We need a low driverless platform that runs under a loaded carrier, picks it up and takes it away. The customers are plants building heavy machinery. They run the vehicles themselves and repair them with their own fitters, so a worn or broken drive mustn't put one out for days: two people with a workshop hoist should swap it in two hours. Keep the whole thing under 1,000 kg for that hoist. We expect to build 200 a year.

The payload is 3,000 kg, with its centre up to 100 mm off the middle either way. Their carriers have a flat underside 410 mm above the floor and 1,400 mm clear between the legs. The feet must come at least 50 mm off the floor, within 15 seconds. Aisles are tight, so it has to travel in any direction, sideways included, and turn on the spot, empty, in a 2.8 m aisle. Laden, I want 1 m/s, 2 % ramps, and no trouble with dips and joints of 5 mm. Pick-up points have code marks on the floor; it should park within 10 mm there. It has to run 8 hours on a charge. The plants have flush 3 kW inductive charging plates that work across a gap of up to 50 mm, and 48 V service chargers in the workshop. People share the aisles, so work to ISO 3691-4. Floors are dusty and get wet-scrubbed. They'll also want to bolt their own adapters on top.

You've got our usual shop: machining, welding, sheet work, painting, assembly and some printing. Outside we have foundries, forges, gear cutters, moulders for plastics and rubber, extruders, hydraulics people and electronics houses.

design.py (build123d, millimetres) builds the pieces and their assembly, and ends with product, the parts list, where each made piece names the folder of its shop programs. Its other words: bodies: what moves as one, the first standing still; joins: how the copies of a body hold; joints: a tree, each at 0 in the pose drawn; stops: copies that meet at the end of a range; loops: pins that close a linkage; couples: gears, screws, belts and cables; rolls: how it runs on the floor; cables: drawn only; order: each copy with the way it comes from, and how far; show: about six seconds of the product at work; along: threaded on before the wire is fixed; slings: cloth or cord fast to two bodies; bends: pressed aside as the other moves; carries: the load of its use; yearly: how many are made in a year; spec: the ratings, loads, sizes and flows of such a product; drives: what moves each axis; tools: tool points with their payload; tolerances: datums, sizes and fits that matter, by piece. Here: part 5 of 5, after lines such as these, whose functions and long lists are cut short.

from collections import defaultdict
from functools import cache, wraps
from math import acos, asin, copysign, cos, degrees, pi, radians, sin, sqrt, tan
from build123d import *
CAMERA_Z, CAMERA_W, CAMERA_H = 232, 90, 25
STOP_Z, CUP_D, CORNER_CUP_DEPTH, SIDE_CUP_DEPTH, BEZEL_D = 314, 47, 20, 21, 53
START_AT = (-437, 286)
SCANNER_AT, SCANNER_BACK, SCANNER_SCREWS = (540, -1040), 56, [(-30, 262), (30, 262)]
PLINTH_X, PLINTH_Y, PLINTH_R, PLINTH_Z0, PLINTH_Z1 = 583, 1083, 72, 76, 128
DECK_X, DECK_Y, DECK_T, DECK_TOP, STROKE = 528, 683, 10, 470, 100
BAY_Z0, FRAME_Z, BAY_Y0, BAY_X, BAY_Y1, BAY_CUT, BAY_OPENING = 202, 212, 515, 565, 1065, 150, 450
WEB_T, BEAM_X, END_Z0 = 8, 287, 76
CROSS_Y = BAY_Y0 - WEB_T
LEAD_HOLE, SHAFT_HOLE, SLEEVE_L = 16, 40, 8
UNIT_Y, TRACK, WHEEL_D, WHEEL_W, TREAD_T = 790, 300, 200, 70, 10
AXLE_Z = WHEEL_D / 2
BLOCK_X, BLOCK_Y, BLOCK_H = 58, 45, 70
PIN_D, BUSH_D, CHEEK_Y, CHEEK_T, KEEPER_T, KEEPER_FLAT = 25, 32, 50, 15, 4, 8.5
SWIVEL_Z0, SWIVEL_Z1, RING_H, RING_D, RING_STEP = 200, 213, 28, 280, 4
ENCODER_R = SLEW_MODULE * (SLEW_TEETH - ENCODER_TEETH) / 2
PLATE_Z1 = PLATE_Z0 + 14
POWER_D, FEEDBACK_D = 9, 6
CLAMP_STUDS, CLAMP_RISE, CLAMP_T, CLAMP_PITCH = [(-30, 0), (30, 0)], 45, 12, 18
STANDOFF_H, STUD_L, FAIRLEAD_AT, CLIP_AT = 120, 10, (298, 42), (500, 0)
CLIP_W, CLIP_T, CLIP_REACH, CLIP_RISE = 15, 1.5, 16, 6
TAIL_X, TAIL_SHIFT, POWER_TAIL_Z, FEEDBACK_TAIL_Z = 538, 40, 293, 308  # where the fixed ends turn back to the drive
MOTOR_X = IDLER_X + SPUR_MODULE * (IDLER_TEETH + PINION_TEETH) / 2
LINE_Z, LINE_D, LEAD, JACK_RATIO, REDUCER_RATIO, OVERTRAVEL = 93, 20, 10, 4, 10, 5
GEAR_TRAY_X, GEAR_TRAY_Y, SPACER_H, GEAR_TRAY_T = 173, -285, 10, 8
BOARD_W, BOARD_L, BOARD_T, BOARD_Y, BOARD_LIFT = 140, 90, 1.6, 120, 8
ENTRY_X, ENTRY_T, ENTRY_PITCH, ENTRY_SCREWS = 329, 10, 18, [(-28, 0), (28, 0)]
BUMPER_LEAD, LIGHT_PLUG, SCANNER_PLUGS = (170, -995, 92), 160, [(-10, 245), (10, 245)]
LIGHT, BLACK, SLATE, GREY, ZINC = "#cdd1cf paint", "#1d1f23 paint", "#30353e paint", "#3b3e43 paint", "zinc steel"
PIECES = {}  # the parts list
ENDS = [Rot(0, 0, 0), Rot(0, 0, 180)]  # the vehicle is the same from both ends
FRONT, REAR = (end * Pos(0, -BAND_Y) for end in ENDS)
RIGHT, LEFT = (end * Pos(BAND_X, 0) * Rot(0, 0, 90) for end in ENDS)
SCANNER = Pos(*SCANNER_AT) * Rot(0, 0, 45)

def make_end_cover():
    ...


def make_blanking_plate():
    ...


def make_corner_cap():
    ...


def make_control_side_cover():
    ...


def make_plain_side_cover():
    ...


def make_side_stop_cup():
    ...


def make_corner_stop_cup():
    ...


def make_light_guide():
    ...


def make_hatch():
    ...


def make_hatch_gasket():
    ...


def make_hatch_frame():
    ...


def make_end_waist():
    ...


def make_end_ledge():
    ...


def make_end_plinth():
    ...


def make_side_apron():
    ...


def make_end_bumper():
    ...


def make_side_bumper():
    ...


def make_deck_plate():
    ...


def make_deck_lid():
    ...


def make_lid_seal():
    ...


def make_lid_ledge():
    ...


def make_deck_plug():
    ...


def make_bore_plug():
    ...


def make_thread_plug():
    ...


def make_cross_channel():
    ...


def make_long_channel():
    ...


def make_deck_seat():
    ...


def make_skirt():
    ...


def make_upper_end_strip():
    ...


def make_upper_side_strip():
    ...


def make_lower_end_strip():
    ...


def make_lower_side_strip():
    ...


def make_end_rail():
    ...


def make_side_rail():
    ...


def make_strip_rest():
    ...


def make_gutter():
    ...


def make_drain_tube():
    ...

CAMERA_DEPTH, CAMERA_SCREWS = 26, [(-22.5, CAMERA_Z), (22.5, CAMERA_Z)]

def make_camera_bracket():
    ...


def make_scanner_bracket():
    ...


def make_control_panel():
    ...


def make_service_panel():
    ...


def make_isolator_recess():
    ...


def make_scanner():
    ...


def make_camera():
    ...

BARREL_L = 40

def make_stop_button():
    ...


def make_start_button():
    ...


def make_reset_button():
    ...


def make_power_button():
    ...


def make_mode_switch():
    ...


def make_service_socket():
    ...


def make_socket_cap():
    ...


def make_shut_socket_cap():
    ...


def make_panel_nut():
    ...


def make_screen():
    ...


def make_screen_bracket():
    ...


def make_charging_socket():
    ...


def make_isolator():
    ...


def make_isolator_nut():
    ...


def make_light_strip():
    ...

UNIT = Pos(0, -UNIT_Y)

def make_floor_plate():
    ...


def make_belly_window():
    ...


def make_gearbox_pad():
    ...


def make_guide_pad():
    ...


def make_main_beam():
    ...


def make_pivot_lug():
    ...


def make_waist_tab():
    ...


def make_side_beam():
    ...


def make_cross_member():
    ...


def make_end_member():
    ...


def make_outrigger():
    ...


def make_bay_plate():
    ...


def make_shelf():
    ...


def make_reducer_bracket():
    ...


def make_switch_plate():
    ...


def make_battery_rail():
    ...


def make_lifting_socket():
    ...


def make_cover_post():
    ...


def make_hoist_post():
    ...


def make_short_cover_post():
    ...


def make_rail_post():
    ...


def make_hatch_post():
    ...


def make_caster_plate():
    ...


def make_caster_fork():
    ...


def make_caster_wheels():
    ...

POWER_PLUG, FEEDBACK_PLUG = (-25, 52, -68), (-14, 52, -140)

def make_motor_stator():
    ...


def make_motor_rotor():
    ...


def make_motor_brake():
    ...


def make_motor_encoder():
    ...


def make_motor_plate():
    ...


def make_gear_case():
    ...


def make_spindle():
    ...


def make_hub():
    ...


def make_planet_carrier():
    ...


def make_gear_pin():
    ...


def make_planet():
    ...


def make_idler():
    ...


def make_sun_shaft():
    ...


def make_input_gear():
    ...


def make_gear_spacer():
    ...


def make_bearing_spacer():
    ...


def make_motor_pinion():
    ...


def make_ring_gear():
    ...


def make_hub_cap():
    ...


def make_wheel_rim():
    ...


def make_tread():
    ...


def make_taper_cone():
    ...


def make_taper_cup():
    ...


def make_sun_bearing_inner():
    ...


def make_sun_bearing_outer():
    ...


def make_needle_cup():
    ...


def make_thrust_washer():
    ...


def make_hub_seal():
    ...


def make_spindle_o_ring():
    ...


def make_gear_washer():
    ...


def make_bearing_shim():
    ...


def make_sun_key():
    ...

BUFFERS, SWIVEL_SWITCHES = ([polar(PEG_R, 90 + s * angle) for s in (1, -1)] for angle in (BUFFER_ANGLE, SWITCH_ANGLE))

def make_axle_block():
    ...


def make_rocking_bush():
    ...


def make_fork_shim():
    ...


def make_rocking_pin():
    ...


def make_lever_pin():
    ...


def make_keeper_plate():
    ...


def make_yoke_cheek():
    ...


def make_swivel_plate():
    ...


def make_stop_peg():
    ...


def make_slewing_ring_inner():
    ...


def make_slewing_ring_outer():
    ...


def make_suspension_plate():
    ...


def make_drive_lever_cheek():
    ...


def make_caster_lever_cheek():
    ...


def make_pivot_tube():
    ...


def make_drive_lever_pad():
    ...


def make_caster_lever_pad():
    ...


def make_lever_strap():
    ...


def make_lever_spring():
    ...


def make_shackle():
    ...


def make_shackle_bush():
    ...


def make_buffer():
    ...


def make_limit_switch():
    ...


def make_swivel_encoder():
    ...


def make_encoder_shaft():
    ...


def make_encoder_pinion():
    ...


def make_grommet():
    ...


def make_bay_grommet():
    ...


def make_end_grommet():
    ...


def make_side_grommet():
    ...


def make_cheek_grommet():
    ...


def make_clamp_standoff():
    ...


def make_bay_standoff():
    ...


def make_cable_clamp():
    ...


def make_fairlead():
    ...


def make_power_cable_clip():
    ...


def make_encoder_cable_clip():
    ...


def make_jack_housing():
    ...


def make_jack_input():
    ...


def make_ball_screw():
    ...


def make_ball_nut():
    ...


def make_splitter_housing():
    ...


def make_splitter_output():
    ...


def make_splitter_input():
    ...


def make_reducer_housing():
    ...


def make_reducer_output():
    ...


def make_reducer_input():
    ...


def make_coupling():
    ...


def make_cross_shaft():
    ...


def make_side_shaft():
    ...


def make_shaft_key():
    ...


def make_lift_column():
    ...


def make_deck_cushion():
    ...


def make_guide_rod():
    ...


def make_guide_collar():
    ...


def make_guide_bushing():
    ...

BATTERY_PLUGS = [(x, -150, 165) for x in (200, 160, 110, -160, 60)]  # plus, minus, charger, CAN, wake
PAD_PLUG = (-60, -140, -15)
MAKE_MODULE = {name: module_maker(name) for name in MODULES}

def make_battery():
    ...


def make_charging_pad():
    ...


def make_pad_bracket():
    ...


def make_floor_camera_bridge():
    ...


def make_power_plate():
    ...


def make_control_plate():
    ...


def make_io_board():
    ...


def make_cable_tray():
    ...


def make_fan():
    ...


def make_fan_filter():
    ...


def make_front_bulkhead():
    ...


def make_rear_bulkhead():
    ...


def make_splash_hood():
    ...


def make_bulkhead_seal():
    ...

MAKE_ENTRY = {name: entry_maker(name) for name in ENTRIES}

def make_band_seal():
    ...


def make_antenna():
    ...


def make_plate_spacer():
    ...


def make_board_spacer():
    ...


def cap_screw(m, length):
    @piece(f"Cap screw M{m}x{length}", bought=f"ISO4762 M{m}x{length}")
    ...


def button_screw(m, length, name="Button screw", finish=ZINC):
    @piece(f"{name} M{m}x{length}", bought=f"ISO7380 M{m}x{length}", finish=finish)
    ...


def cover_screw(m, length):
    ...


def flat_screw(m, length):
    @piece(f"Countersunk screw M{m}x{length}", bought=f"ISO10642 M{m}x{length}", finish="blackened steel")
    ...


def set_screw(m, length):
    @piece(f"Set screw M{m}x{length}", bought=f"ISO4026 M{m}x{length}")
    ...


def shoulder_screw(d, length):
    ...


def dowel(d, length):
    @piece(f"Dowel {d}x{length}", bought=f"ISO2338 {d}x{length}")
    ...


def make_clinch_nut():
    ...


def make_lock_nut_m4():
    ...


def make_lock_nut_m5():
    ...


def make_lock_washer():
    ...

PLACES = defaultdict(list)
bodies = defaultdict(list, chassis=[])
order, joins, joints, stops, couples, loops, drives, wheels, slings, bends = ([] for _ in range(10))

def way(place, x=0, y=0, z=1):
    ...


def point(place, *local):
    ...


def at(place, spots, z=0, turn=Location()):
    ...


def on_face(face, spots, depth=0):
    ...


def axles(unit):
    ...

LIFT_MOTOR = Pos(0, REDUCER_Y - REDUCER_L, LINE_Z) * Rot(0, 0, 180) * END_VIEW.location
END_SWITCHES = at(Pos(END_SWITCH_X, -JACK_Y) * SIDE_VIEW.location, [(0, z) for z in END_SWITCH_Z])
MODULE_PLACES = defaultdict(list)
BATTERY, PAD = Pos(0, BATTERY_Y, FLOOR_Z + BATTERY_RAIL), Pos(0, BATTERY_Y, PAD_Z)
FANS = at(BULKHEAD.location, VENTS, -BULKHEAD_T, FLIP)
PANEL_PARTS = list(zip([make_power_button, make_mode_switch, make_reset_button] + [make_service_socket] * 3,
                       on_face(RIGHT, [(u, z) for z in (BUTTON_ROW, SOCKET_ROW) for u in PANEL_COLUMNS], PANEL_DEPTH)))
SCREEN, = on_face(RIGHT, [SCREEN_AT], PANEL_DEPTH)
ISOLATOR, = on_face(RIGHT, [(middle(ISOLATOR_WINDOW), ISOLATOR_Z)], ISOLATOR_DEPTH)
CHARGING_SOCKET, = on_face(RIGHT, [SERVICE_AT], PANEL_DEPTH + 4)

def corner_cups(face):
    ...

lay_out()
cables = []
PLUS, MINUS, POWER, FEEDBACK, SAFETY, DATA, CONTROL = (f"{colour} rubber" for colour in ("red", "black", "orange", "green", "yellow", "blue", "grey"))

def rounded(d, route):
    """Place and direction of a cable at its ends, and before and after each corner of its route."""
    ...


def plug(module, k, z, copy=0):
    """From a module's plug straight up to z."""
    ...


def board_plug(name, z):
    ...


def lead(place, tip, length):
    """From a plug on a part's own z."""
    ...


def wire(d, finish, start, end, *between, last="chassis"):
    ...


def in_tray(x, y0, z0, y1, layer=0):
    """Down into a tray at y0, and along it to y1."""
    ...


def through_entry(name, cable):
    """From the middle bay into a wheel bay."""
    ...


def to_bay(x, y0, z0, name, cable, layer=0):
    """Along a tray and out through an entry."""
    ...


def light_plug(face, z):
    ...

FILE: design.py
def wire_supply():
    plus, minus, charge, can, wake = ([point(BATTERY, x, y - out, z) for out in (0, 48)] for x, y, z in BATTERY_PLUGS)
    lower, upper = (lead(ISOLATOR * Pos(0, y), -BARREL_L, -62) for y in (-8, 10))
    wire(11, PLUS, plus, lower, (lower[1][0], plus[1][1], lower[1][2]))
    x, _, z = upper[1]
    wire(11, PLUS, upper, plug("Main fuse", 0, 335), (x, 480, z), (x, 585, 292), *through_entry("Rear side entry", "isolator"), (x + 6, 830, 318), (x + 20, 900, 335))
    for d, k, x, z, name, load in ((11, 3, 292, 345, "main", ("Contactor", 2, 250, 1)), (5, 2, 301, 338, "control", ("Converter", 2, 242)),
                                   (4, 1, 306, 332, "precharge", ("Precharge module", 2, 238))):
        start = plug(*load)
        wire(d, PLUS, start, plug("Main fuse", k, z), *to_bay(x, start[1][1] + 70, load[2], "Rear right entry", name), (316, 850, z - 24))
    wire(11, PLUS, plug("Contactor", 0, 190, 1), plug("Contactor", 0, 190), (153, GEAR_TRAY_Y + 125, 190))
    wire(11, PLUS, plug("Contactor", 2, 170), plug("Distributor", 0, 170))
    wire(11, MINUS, minus[:1], plug("Distributor", 3, minus[0][2]))
    wire(4, PLUS, plug("Precharge module", 0, 150), plug("Distributor", 9, 150))
    wire(5, MINUS, plug("Distributor", 1, 135), plug("Converter", 1, 135))
    wire(8, CONTROL, plug("Converter", 0, 205), plug("Branch breaker", 5, 205))
    wire(10, POWER, plug("Distributor", 2, 160), plug("Servo drive", 3, 160))
    wire(14, POWER, plug("Distributor", 4, 215), plug("Braking resistor", 0, 215))
    for k, (drive, name) in enumerate(((1, "Front right entry"), (2, "Front left entry"), (4, "Rear right entry"), (3, "Rear left entry"))):
        x, y, _ = MODULE_PLACES["Servo drive"][drive].position
        out, z = copysign(1, y), 250 if x > 0 else 262
        if x > 0:
            route = to_bay(333, GEAR_TRAY_Y + 20 + out * 110, z, name, "power", y > 0)
        else:  # across the bay beside a cross member
            crossing = [(u, out * (CROSS_Y - 10), z) for u in (250, -ENTRY_X)]
            route = in_tray(321, -120, z, 360, 1) * (y > 0) + crossing + through_entry(name, "power")
        wire(10, POWER, plug("Distributor", 5 + k, z), plug("Servo drive", 2, 310, drive), *route)
        route = to_bay(copysign(311, x), 90 + out * 70 if x < 0 else 90, 254, name, "logic", 1)
        wire(6, CONTROL, plug("Brake module", (7, 0, 6, 1)[k], 254), plug("Servo drive", 3 if drive % 2 else 1, 292, drive), *route)
    for k, load in ((5, plug("Servo drive", 2, 228)), (4, plug("Branch breaker", 4, 222))):
        wire(6, CONTROL, plug("Brake module", k, load[1][2]), load)
    for k, (_, place) in ((3, PANEL_PARTS[1]), (2, PANEL_PARTS[3])):  # mode switch and pendant socket
        start = lead(place * Pos(5, 0), -BARREL_L, -40)
        wire(4, CONTROL, start, plug("Brake module", k, 288), (465, start[1][1], 288))
    x, y, z = point(PAD, *PAD_PLUG)
    wire(10, POWER, [(x, y, z), (x, y - 38, z), (x, y - 38, 268)], plug("Charge controller", 3, 312), *to_bay(329, y - 38, 268, "Rear right entry", "pad"), (352, 790, 312))
    x, y, z = charge[0]
    wire(14, POWER, [(x, y, z), (x, y - 70, z)], plug("Charge controller", 2, 324), *to_bay(316, y - 70, 284, "Rear right entry", "charge"))
    for side, finish, k, name in ((1, PLUS, 0, "plus"), (-1, MINUS, 4, "minus")):
        socket = lead(CHARGING_SOCKET * Pos(10 * side, 0), -BARREL_L, 4 * side - 40)
        past_standoff = [(CLIP_AT[0] + 20, y, 275 + 5 * side) for y in (UNIT_Y - 10, UNIT_Y + 45)]
        wire(8, finish, socket, plug("Charge controller", k, 300), *through_entry("Rear side entry", name), *past_standoff)
    wire(5, CONTROL, can[:1], plug("Computer", 4, can[0][2]))
    button = lead(PANEL_PARTS[0][1] * Pos(4, 0), -BARREL_L, -40)
    wire(4, CONTROL, button, wake, (465, button[1][1], 284), (wake[1][0], 60, 284), (wake[1][0], wake[1][1] - 20, wake[1][2]))
    for k, load in enumerate((board_plug("supply", 170), plug("Network switch", 7, 176), plug("Safety controller", 12, 182), plug("Computer", 8, 188))):
        wire(5, CONTROL, plug("Branch breaker", k, load[1][2]), load)

def wire_middle_bay():
    x, y, z = point(LIFT_MOTOR, *POWER_PLUG)
    wire(9, POWER, [(x, y, z), (x + 55, y, z)], plug("Servo drive", 1, z + 4))
    x, y, z = point(LIFT_MOTOR, *FEEDBACK_PLUG)
    wire(6, FEEDBACK, [(x, y, z), (x, y + 24, z), (x + 60, y + 24, z)], plug("Servo drive", 0, z))
    for k, load in enumerate((plug("Contactor", 1, 212), plug("Contactor", 1, 218, 1), plug("Precharge module", 1, 224), plug("Servo drive", 4, 200)), 8):
        wire(4, SAFETY, plug("Safety controller", k, load[1][2]), load)
    for k, face, s in ((7, RIGHT, 1), (0, LEFT, -1)):
        stop, camera = on_face(face, [(0, STOP_Z), (0, CAMERA_Z)])
        wire(4, SAFETY, lead(stop, -SIDE_CUP_DEPTH - BARREL_L, -30), plug("Safety controller", k, 280), (s * 455, 0, 280))
        wire(4, DATA, lead(camera, -CAMERA_DEPTH - 14, -90), plug("Computer", k, 274), (s * 400, -20, 274))
        wire(4, CONTROL, light_plug(face, 244), board_plug("right light" if s > 0 else "left light", 244))
        edge = [(s * (PLINTH_X - SLEEVE_L), 0, LINE_Z), (s * 490, 0, LINE_Z), (s * 490, -10, 150), (s * 440, -40, 190), (s * 440, -60, 258)]
        wire(4, SAFETY, edge, plug("Safety controller", 14 + (s > 0), 258))
    inputs = [("Safety controller", k) for k in (4, 5, 6, 16)] + [("Computer", 10), ("Network switch", 6)]
    for (_, place), (module, k) in zip(PANEL_PARTS, inputs):
        start = lead(place, -BARREL_L, -40)
        z = min(290, start[1][2] + 14)
        wire(4, SAFETY if module == "Safety controller" else DATA, start, plug(module, k, z), (460, start[1][1], z))
    wire(5, DATA, plug("Computer", 9, 200), plug("Safety controller", 17, 200))
    wire(5, DATA, lead(SCREEN, -BARREL_L, -30), plug("Network switch", 3, 282), (527, -365, 282))
    for switch, k, z in zip(END_SWITCHES, (3, 13), (244, 298)):
        start = lead(switch, 20, 20)
        wire(4, SAFETY, start, plug("Safety controller", k, z), (start[1][0], -410, start[1][2]), (470, -330, z))
    wire(5, DATA, plug("Floor camera", 0, 205), plug("Network switch", 2, 205))
    wire(4, DATA, plug("Inertial sensor", 0, 195), plug("Computer", 6, 195))
    wire(5, DATA, plug("Network switch", 8, 170), plug("Computer", 5, 170))
    wire(4, DATA, board_plug("bus", 165), plug("Computer", 3, 165))
    for fan, name in zip(FANS, ("right fan", "left fan")):
        x, y, z = point(fan, -copysign(40, fan.position.X), 30, 20)
        wire(3, CONTROL, [(x, y, z), (copysign(BEAM_X + 6, x), y, z), (copysign(BEAM_X + 6, x), -260, z)], board_plug(name, z))


def wire_drive_unit(name, end, first_drive):
    """Motor cables pass the yoke's cheeks to the clamp on the axle block. From there each rises untied through the slewing ring, and bows
    out through a fairlead to its clip; this loop takes swivel, rock and suspension. Behind the clip it turns back to the drive."""
    unit, half, z = end * UNIT, CLAMP_PITCH / 2, FRAME_Z + STANDOFF_H + CLIP_RISE
    for k, (axle, turn) in enumerate(zip(axles(unit), ENDS[::-1])):
        motor, side = axle * Pos(MOTOR_X, 0, BLOCK_X), unit * turn
        (_, _, pz), (fx, level, _) = POWER_PLUG, FEEDBACK_PLUG
        feedback = [FEEDBACK_PLUG, (fx, level, pz - 16), (CHEEK_Y / 2 - MOTOR_X, level, pz - 16)]
        for d, finish, start, hand, socket, back in ((POWER_D, POWER, [POWER_PLUG], -1, (4, 0)[k], POWER_TAIL_Z),
                                                     (FEEDBACK_D, FEEDBACK, feedback, 1, (3, 1)[k], FEEDBACK_TAIL_Z)):
            rise = [point(motor, *p) for p in start] + [point(side, half, hand * half, height) for height in (AXLE_Z + level, SWIVEL_Z1 + RING_H)]
            clip, corner = (Vector(point(side, x, hand * CLIP_REACH, z)) for x in (CLIP_AT[0] - CLIP_W / 2, TAIL_X))
            aside = way(end, 0, -TAIL_SHIFT, back - z)
            tail = [clip, corner, corner + aside, clip + aside, *plug("Servo drive", socket, back, first_drive + 1 - k)[::-1]]
            cables.append({"d": d, "finish": finish,
                           "through": [[body, *spot] for body, route in ((f"{name} rocker", rise), ("chassis", tail)) for spot in rounded(d, route)]})


def wire_end_bay(n, name, end, face):
    """n: 0 at the front, 1 at the rear. The leads cross the bay beyond the drive unit."""
    out, lever, unit = 2 * n - 1, f"{name} suspension", end * UNIT
    sockets, entry = iter(range(15)[::-out]), f"{name.title()} left entry"

    def junction(z):
        return plug("Junction box", next(sockets), z, n)

    def branch(d, finish, target, z, y, last="chassis"):
        start = junction(z)
        crossing = [(start[1][0], out * y, z), (target[-1][0], out * y, z)] if abs(start[1][0] - target[-1][0]) > 110 else []
        wire(d, finish, start, target, *crossing, last=last)

    near_stop, far_stop = sorted(lead(cup, -CORNER_CUP_DEPTH - BARREL_L, -25) for cup in corner_cups(face))
    near_drive, far_drive = sorted(plug("Servo drive", k, 284, 2 * n + copy) for k, copy in ((4, 1), (0, 2)))
    scanner = [lead(place, -SCANNER_BACK - 16, -22) for place in on_face(end * SCANNER, SCANNER_PLUGS)]
    branch(4, SAFETY, near_stop, 300, 945)
    branch(5, SAFETY, near_drive, 284, 945)
    wire(8, SAFETY, plug("Safety controller", 1 + n, 250), junction(280), *to_bay(-334, GEAR_TRAY_Y - 45 + out * 45, 250, entry, "trunk"))
    wire(4, CONTROL, board_plug(name, 244), junction(270), *to_bay(-325, GEAR_TRAY_Y + BOARD_Y + out * 90, 244, entry, "lights"), (-365, out * 745, 272))
    branch(4, CONTROL, lead(*on_face(face, [START_AT]), -BARREL_L, -30), START_AT[1], 995)
    branch(5, SAFETY, scanner[0], 290, 940)
    branch(4, SAFETY, far_stop, STOP_Z, 950)
    branch(5, SAFETY, far_drive, 296, 945)
    branch(5, DATA, plug(("Radio", "Charge controller")[n], 1, 302), 302, 950)
    x, y, z = BUMPER_LEAD
    branch(4, SAFETY, [point(end, x, SLEEVE_L - PLINTH_Y, z), point(end, x, y, z), point(end, x, y, 276)], 276, 965)
    branch(4, CONTROL, light_plug(face, 272), 272, 970)
    branch(4, CONTROL, plug("Sounder", 0, 282, n), 282, 965)
    for switch in at(unit, SWIVEL_SWITCHES, PLATE_Z1):
        branch(4, SAFETY, lead(switch, 20, 30), 309, 955, lever)
    encoder = [point(unit, ENCODER_R + x, y, PLATE_Z1 + z) for x, y, z in ((30, 0, 26), (55, 0, 26), (55, -35, 76))]
    branch(5, FEEDBACK, encoder, encoder[-1][2], 960, lever)

    camera = lead(*on_face(face, [(0, CAMERA_Z)]), -CAMERA_DEPTH - 14, -30)
    for d, way_out, start, target, x, y, z in ((4, "camera", plug("Computer", 1 + n, 244), camera, -292, 975, 276),
                                               (5, "scanner", plug("Network switch", n, 256), scanner[1], -299, 935, 296)):
        wire(d, DATA, start, target, *to_bay(x, start[1][1] + out * 70, start[1][2], entry, way_out), (x - 20, out * y, z), (target[1][0], out * y, z))


def wire_up():
    wire_supply()
    wire_middle_bay()
    for n, (name, end, face) in enumerate(zip(("front", "rear"), ENDS, (FRONT, REAR))):
        wire_drive_unit(name, end, 1 + 2 * n)
        wire_end_bay(n, name, end, face)
    front, rear = (lead(place, -14, -56) for place in PLACES[make_antenna])
    z = front[1][2]
    wire(3, MINUS, front, plug("Radio", 0, z))
    inward = through_entry("Rear left entry", "antenna")[::-1]
    wire(3, MINUS, rear, plug("Radio", 2, z), (-316, 940, z), *inward, *to_bay(-307, 570, 270, "Front left entry", "antenna"), (-316, -975, z), (400, -975, z))
    wire(5, DATA, plug("Network switch", 4, 262), plug("Radio", 3, 286), *to_bay(-315, -335, 262, "Front left entry", "radio"), (-316, -972, 286), (420, -972, 286))


wire_up()


def copies(make):
    return [place * make() for place in PLACES[make]]


if __name__ == "__main__":
    assembly = Compound(children=[
        *copies(make_floor_plate),  # Floor plate
        *copies(make_gearbox_pad),  # Gearbox pad
        *copies(make_reducer_bracket),  # Reducer bracket
        *copies(make_battery_rail),  # Battery rail
        *copies(make_main_beam),  # Main beam
        *copies(make_cross_member),  # Cross member
        *copies(make_outrigger),  # Outrigger
        *copies(make_side_beam),  # Side beam
        *copies(make_end_member),  # End member
        *copies(make_pivot_lug),  # Pivot lug
        *copies(make_bay_plate),  # Bay plate
        *copies(make_guide_pad),  # Guide pad
        *copies(make_waist_tab),  # Waist tab
        *copies(make_shelf),  # Shelf
        *copies(make_switch_plate),  # Switch plate
        *copies(make_lifting_socket),  # Lifting socket
        *copies(make_hoist_post),  # Hoist post
        *copies(make_cover_post),  # Cover post
        *copies(make_short_cover_post),  # Short cover post
        *copies(make_rail_post),  # Rail post
        *copies(make_hatch_post),  # Hatch post
        *copies(make_belly_window),  # Belly window
        *copies(button_screw(4, 8)),  # Button screw M4x8
        *copies(make_fan_filter),  # Fan filter
        *copies(make_pivot_tube),  # Pivot tube
        *copies(make_caster_lever_cheek),  # Caster lever cheek
        *copies(make_caster_lever_pad),  # Caster lever pad
        *copies(make_drive_lever_cheek),  # Drive lever cheek
        *copies(make_drive_lever_pad),  # Drive lever pad
        *copies(make_lever_strap),  # Lever strap
        *copies(make_shackle_bush),  # Shackle bush
        *copies(make_rocking_bush),  # Rocking bush
        *copies(make_lever_spring),  # Lever spring
        *copies(make_fork_shim),  # Fork shim
        *copies(make_lever_pin),  # Lever pin
        *copies(make_keeper_plate),  # Keeper plate
        *copies(cap_screw(6, 16)),  # Cap screw M6x16
        *copies(make_shackle),  # Shackle
        *copies(shoulder_screw(16, 16)),  # Shoulder screw 16x16
        *copies(make_axle_block),  # Axle block
        *copies(dowel(8, 20)),  # Dowel 8x20
        *copies(make_motor_plate),  # Motor plate
        *copies(flat_screw(10, 30)),  # Countersunk screw M10x30
        *copies(dowel(6, 20)),  # Dowel 6x20
        *copies(make_gear_case),  # Gear case
        *copies(make_spindle_o_ring),  # Spindle O-ring
        *copies(make_spindle),  # Spindle
        *copies(flat_screw(6, 20)),  # Countersunk screw M6x20
        *copies(make_sun_shaft),  # Sun shaft
        *copies(make_sun_bearing_inner),  # Sun bearing inner
        *copies(make_sun_bearing_outer),  # Sun bearing outer
        *copies(make_bearing_spacer),  # Bearing spacer
        *copies(make_gear_spacer),  # Gear spacer
        *copies(make_sun_key),  # Sun key
        *copies(make_input_gear),  # Input gear
        *copies(make_gear_washer),  # Gear washer
        *copies(cap_screw(4, 10)),  # Cap screw M4x10
        *copies(make_thrust_washer),  # Thrust washer
        *copies(make_idler),  # Idler
        *copies(make_needle_cup),  # Needle cup
        *copies(make_gear_pin),  # Gear pin
        *copies(cap_screw(8, 35)),  # Cap screw M8x35
        *copies(make_hub),  # Hub
        *copies(make_taper_cone),  # Taper cone
        *copies(make_taper_cup),  # Taper cup
        *copies(make_hub_seal),  # Hub seal
        *copies(dowel(6, 16)),  # Dowel 6x16
        *copies(make_bearing_shim),  # Bearing shim
        *copies(make_planet_carrier),  # Planet carrier
        *copies(make_planet),  # Planet
        *copies(dowel(4, 16)),  # Dowel 4x16
        *copies(make_ring_gear),  # Ring gear
        *copies(make_hub_cap),  # Hub cap
        *copies(cap_screw(4, 30)),  # Cap screw M4x30
        *copies(make_swivel_plate),  # Swivel plate
        *copies(make_yoke_cheek),  # Yoke cheek
        *copies(make_cheek_grommet),  # Cheek grommet
        *copies(make_stop_peg),  # Stop peg
        *copies(make_slewing_ring_inner),  # Slewing ring inner
        *copies(make_slewing_ring_outer),  # Slewing ring outer
        *copies(cap_screw(10, 30)),  # Cap screw M10x30
        *copies(make_rocking_pin),  # Rocking pin
        *copies(make_motor_stator),  # Motor stator
        *copies(make_motor_rotor),  # Motor rotor
        *copies(make_motor_brake),  # Motor brake
        *copies(make_motor_encoder),  # Motor encoder
        *copies(make_motor_pinion),  # Motor pinion
        *copies(set_screw(5, 6)),  # Set screw M5x6
        *copies(cap_screw(6, 20)),  # Cap screw M6x20
        *copies(make_clamp_standoff),  # Clamp standoff
        *copies(make_cable_clamp),  # Cable clamp
        *copies(make_wheel_rim),  # Wheel rim
        *copies(make_tread),  # Tread
        *copies(cap_screw(10, 25)),  # Cap screw M10x25
        *copies(make_suspension_plate),  # Suspension plate
        *copies(make_grommet),  # Grommet
        *copies(make_buffer),  # Buffer
        *copies(cap_screw(8, 25)),  # Cap screw M8x25
        *copies(make_limit_switch),  # Limit switch
        *copies(make_swivel_encoder),  # Swivel encoder
        *copies(make_encoder_shaft),  # Encoder shaft
        *copies(cap_screw(5, 12)),  # Cap screw M5x12
        *copies(make_encoder_pinion),  # Encoder pinion
        *copies(set_screw(5, 10)),  # Set screw M5x10
        *copies(cap_screw(12, 30)),  # Cap screw M12x30
        *copies(make_caster_plate),  # Caster plate
        *copies(make_caster_fork),  # Caster fork
        *copies(make_caster_wheels),  # Caster wheels
        *copies(make_lock_washer),  # Lock washer
        *copies(make_reducer_housing),  # Reducer housing
        *copies(make_reducer_output),  # Reducer output
        *copies(make_reducer_input),  # Reducer input
        *copies(make_coupling),  # Coupling
        *copies(make_splitter_housing),  # Splitter housing
        *copies(make_splitter_output),  # Splitter output
        *copies(make_splitter_input),  # Splitter input
        *copies(cap_screw(8, 20)),  # Cap screw M8x20
        *copies(make_cross_shaft),  # Cross shaft
        *copies(make_shaft_key),  # Shaft key
        *copies(make_side_shaft),  # Side shaft
        *copies(make_jack_housing),  # Jack housing
        *copies(make_jack_input),  # Jack input
        *copies(make_ball_screw),  # Ball screw
        *copies(make_ball_nut),  # Ball nut
        *copies(make_lift_column),  # Lift column
        *copies(cap_screw(8, 40)),  # Cap screw M8x40
        *copies(make_deck_cushion),  # Deck cushion
        *copies(make_guide_bushing),  # Guide bushing
        *copies(make_guide_collar),  # Guide collar
        *copies(make_guide_rod),  # Guide rod
        *copies(make_bay_grommet),  # Bay grommet
        *copies(make_end_grommet),  # End grommet
        *copies(make_side_grommet),  # Side grommet
        *copies(make_fan),  # Fan
        *copies(make_pad_bracket),  # Pad bracket
        *copies(make_charging_pad),  # Charging pad
        *copies(cap_screw(6, 12)),  # Cap screw M6x12
        *copies(cap_screw(6, 10)),  # Cap screw M6x10
        *copies(MAKE_MODULE["Inertial sensor"]),  # Inertial sensor
        *copies(MAKE_MODULE["Brake module"]),  # Brake module
        *copies(MAKE_MODULE["Braking resistor"]),  # Braking resistor
        *copies(cap_screw(5, 10)),  # Cap screw M5x10
        *copies(make_floor_camera_bridge),  # Floor camera bridge
        *copies(MAKE_MODULE["Floor camera"]),  # Floor camera
        *copies(cap_screw(5, 16)),  # Cap screw M5x16
        *copies(make_lock_nut_m5),  # Lock nut M5
        *copies(make_power_plate),  # Power plate
        *copies(MAKE_MODULE["Servo drive"]),  # Servo drive
        *copies(MAKE_MODULE["Converter"]),  # Converter
        *copies(MAKE_MODULE["Distributor"]),  # Distributor
        *copies(MAKE_MODULE["Contactor"]),  # Contactor
        *copies(MAKE_MODULE["Precharge module"]),  # Precharge module
        *copies(MAKE_MODULE["Branch breaker"]),  # Branch breaker
        *copies(make_plate_spacer),  # Plate spacer
        *copies(cap_screw(6, 25)),  # Cap screw M6x25
        *copies(make_control_plate),  # Control plate
        *copies(MAKE_MODULE["Computer"]),  # Computer
        *copies(MAKE_MODULE["Safety controller"]),  # Safety controller
        *copies(MAKE_MODULE["Network switch"]),  # Network switch
        *copies(make_board_spacer),  # Board spacer
        *copies(make_io_board),  # IO board
        *copies(cap_screw(3, 16)),  # Cap screw M3x16
        *copies(make_battery),  # Battery
        *copies(cap_screw(8, 16)),  # Cap screw M8x16
        *copies(make_cable_tray),  # Cable tray
        *copies(button_screw(5, 8)),  # Button screw M5x8
        *copies(make_bay_standoff),  # Bay standoff
        *copies(make_fairlead),  # Fairlead
        *copies(make_power_cable_clip),  # Power cable clip
        *copies(make_encoder_cable_clip),  # Encoder cable clip
        *copies(MAKE_MODULE["Sounder"]),  # Sounder
        *copies(MAKE_MODULE["Junction box"]),  # Junction box
        *copies(MAKE_MODULE["Radio"]),  # Radio
        *copies(MAKE_MODULE["Charge controller"]),  # Charge controller
        *copies(MAKE_MODULE["Main fuse"]),  # Main fuse
        *copies(make_front_bulkhead),  # Front bulkhead
        *copies(make_rear_bulkhead),  # Rear bulkhead
        *copies(make_splash_hood),  # Splash hood
        *copies(make_bulkhead_seal),  # Bulkhead seal
        *copies(cap_screw(4, 45)),  # Cap screw M4x45
        *copies(cap_screw(4, 20)),  # Cap screw M4x20
        *copies(MAKE_ENTRY["Front right entry"]),  # Front right entry
        *copies(MAKE_ENTRY["Front left entry"]),  # Front left entry
        *copies(MAKE_ENTRY["Rear left entry"]),  # Rear left entry
        *copies(MAKE_ENTRY["Rear right entry"]),  # Rear right entry
        *copies(MAKE_ENTRY["Rear side entry"]),  # Rear side entry
        *copies(make_band_seal),  # Band seal
        *copies(make_side_apron),  # Side apron
        *copies(make_clinch_nut),  # Clinch nut
        *copies(make_side_bumper),  # Side bumper
        *copies(button_screw(4, 10)),  # Button screw M4x10
        *copies(make_end_ledge),  # End ledge
        *copies(make_end_waist),  # End waist
        *copies(make_end_plinth),  # End plinth
        *copies(make_end_bumper),  # End bumper
        *copies(make_antenna),  # Antenna
        *copies(make_scanner_bracket),  # Scanner bracket
        *copies(make_scanner),  # Scanner
        *copies(make_camera_bracket),  # Camera bracket
        *copies(make_camera),  # Camera
        *copies(cap_screw(3, 6)),  # Cap screw M3x6
        *copies(make_control_panel),  # Control panel
        *copies(make_screen),  # Screen
        *copies(make_screen_bracket),  # Screen bracket
        *copies(cap_screw(4, 8)),  # Cap screw M4x8
        *copies(make_power_button),  # Power button
        *copies(make_mode_switch),  # Mode switch
        *copies(make_reset_button),  # Reset button
        *copies(make_service_socket),  # Service socket
        *copies(make_panel_nut),  # Panel nut
        *copies(make_isolator_recess),  # Isolator recess
        *copies(make_isolator),  # Isolator
        *copies(make_isolator_nut),  # Isolator nut
        *copies(make_service_panel),  # Service panel
        *copies(make_charging_socket),  # Charging socket
        *copies(button_screw(4, 12, "Socket screw", BLACK)),  # Socket screw M4x12
        *copies(make_lock_nut_m4),  # Lock nut M4
        *copies(make_end_rail),  # End rail
        *copies(make_side_rail),  # Side rail
        *copies(flat_screw(5, 16)),  # Countersunk screw M5x16
        *copies(make_gutter),  # Gutter
        *copies(make_drain_tube),  # Drain tube
        *copies(make_skirt),  # Skirt
        *copies(make_lower_end_strip),  # Lower end strip
        *copies(make_lower_side_strip),  # Lower side strip
        *copies(button_screw(5, 16)),  # Button screw M5x16
        *copies(make_strip_rest),  # Strip rest
        *copies(make_upper_end_strip),  # Upper end strip
        *copies(make_upper_side_strip),  # Upper side strip
        *copies(make_deck_plate),  # Deck plate
        *copies(make_lid_ledge),  # Lid ledge
        *copies(make_long_channel),  # Long channel
        *copies(make_cross_channel),  # Cross channel
        *copies(make_deck_seat),  # Deck seat
        *copies(shoulder_screw(10, 20)),  # Shoulder screw 10x20
        *copies(cap_screw(8, 30)),  # Cap screw M8x30
        *copies(make_deck_plug),  # Deck plug
        *copies(make_bore_plug),  # Bore plug
        *copies(make_thread_plug),  # Thread plug
        *copies(flat_screw(5, 20)),  # Countersunk screw M5x20
        *copies(make_deck_lid),  # Deck lid
        *copies(make_lid_seal),  # Lid seal
        *copies(make_control_side_cover),  # Control side cover
        *copies(make_side_stop_cup),  # Side stop cup
        *copies(make_stop_button),  # Stop button
        *copies(make_light_guide),  # Light guide
        *copies(make_light_strip),  # Light strip
        *copies(cover_screw(5, 8)),  # Cover screw M5x8
        *copies(make_plain_side_cover),  # Plain side cover
        *copies(make_shut_socket_cap),  # Shut socket cap
        *copies(make_socket_cap),  # Socket cap
        *copies(make_hatch_frame),  # Hatch frame
        *copies(make_end_cover),  # End cover
        *copies(make_corner_cap),  # Corner cap
        *copies(make_blanking_plate),  # Blanking plate
        *copies(cover_screw(4, 8)),  # Cover screw M4x8
        *copies(make_corner_stop_cup),  # Corner stop cup
        *copies(make_start_button),  # Start button
        *copies(make_hatch_gasket),  # Hatch gasket
        *copies(make_hatch),  # Hatch
        *copies(flat_screw(4, 8)),  # Countersunk screw M4x8
    ])


def steered(angle):
    """Both units turn on the spot, their wheels running against each other."""
    turns = {"swivel": angle, "left wheel": -angle * TRACK / WHEEL_D, "right wheel": -angle * TRACK / WHEEL_D}
    return {f"{unit} {axis}": turn for unit in ("front", "rear") for axis, turn in turns.items()}


product = {
    "name": "Omnidirectional lifting platform, 3000 kg",
    "yearly": 200,
    "pieces": PIECES,
    "bodies": bodies,
    "joins": joins,
    "joints": joints,
    "stops": stops,
    "loops": loops,
    "couples": couples,
    "slings": slings,
    "bends": bends,
    "drives": drives,
    "rolls": {"along": [0, 1, 0], "wheels": wheels},
    "tools": [{"on": "Deck plate-1", "at": [0, 0, DECK_TOP], "payload_kg": 3000}],
    "carries": [{"on": ["Deck plate-1"], "newtons": 29430}],
    "cables": cables,  # the swivels' torsion loops have no ties; those in the trays are not drawn
    "order": order,
    # These dowels share the wheel's torque, so each pair is screwed together, reamed as one and numbered before the gearbox is built.
    "tolerances": {"together": [["Spindle", "Planet carrier"], ["Hub", "Ring gear"]]},
    "show": [
        {"move": {"lift": -STROKE}, "seconds": 1},
        {"move": {"roll": -900}, "seconds": 1.5},
        {"move": {"lift": 0}, "seconds": 1},
        {"move": {"roll": 0}, "seconds": 1.5},
        {"move": steered(90), "seconds": 1},
        {"move": steered(0), "seconds": 1},
    ],
    # Mass and mean power are estimates; the size is taken over the covers, with the deck raised.
    "spec": {"size": [2200, 1200, 470], "grams": 800000, "volts": 48, "watts": 500, "run_hours": 8},
}
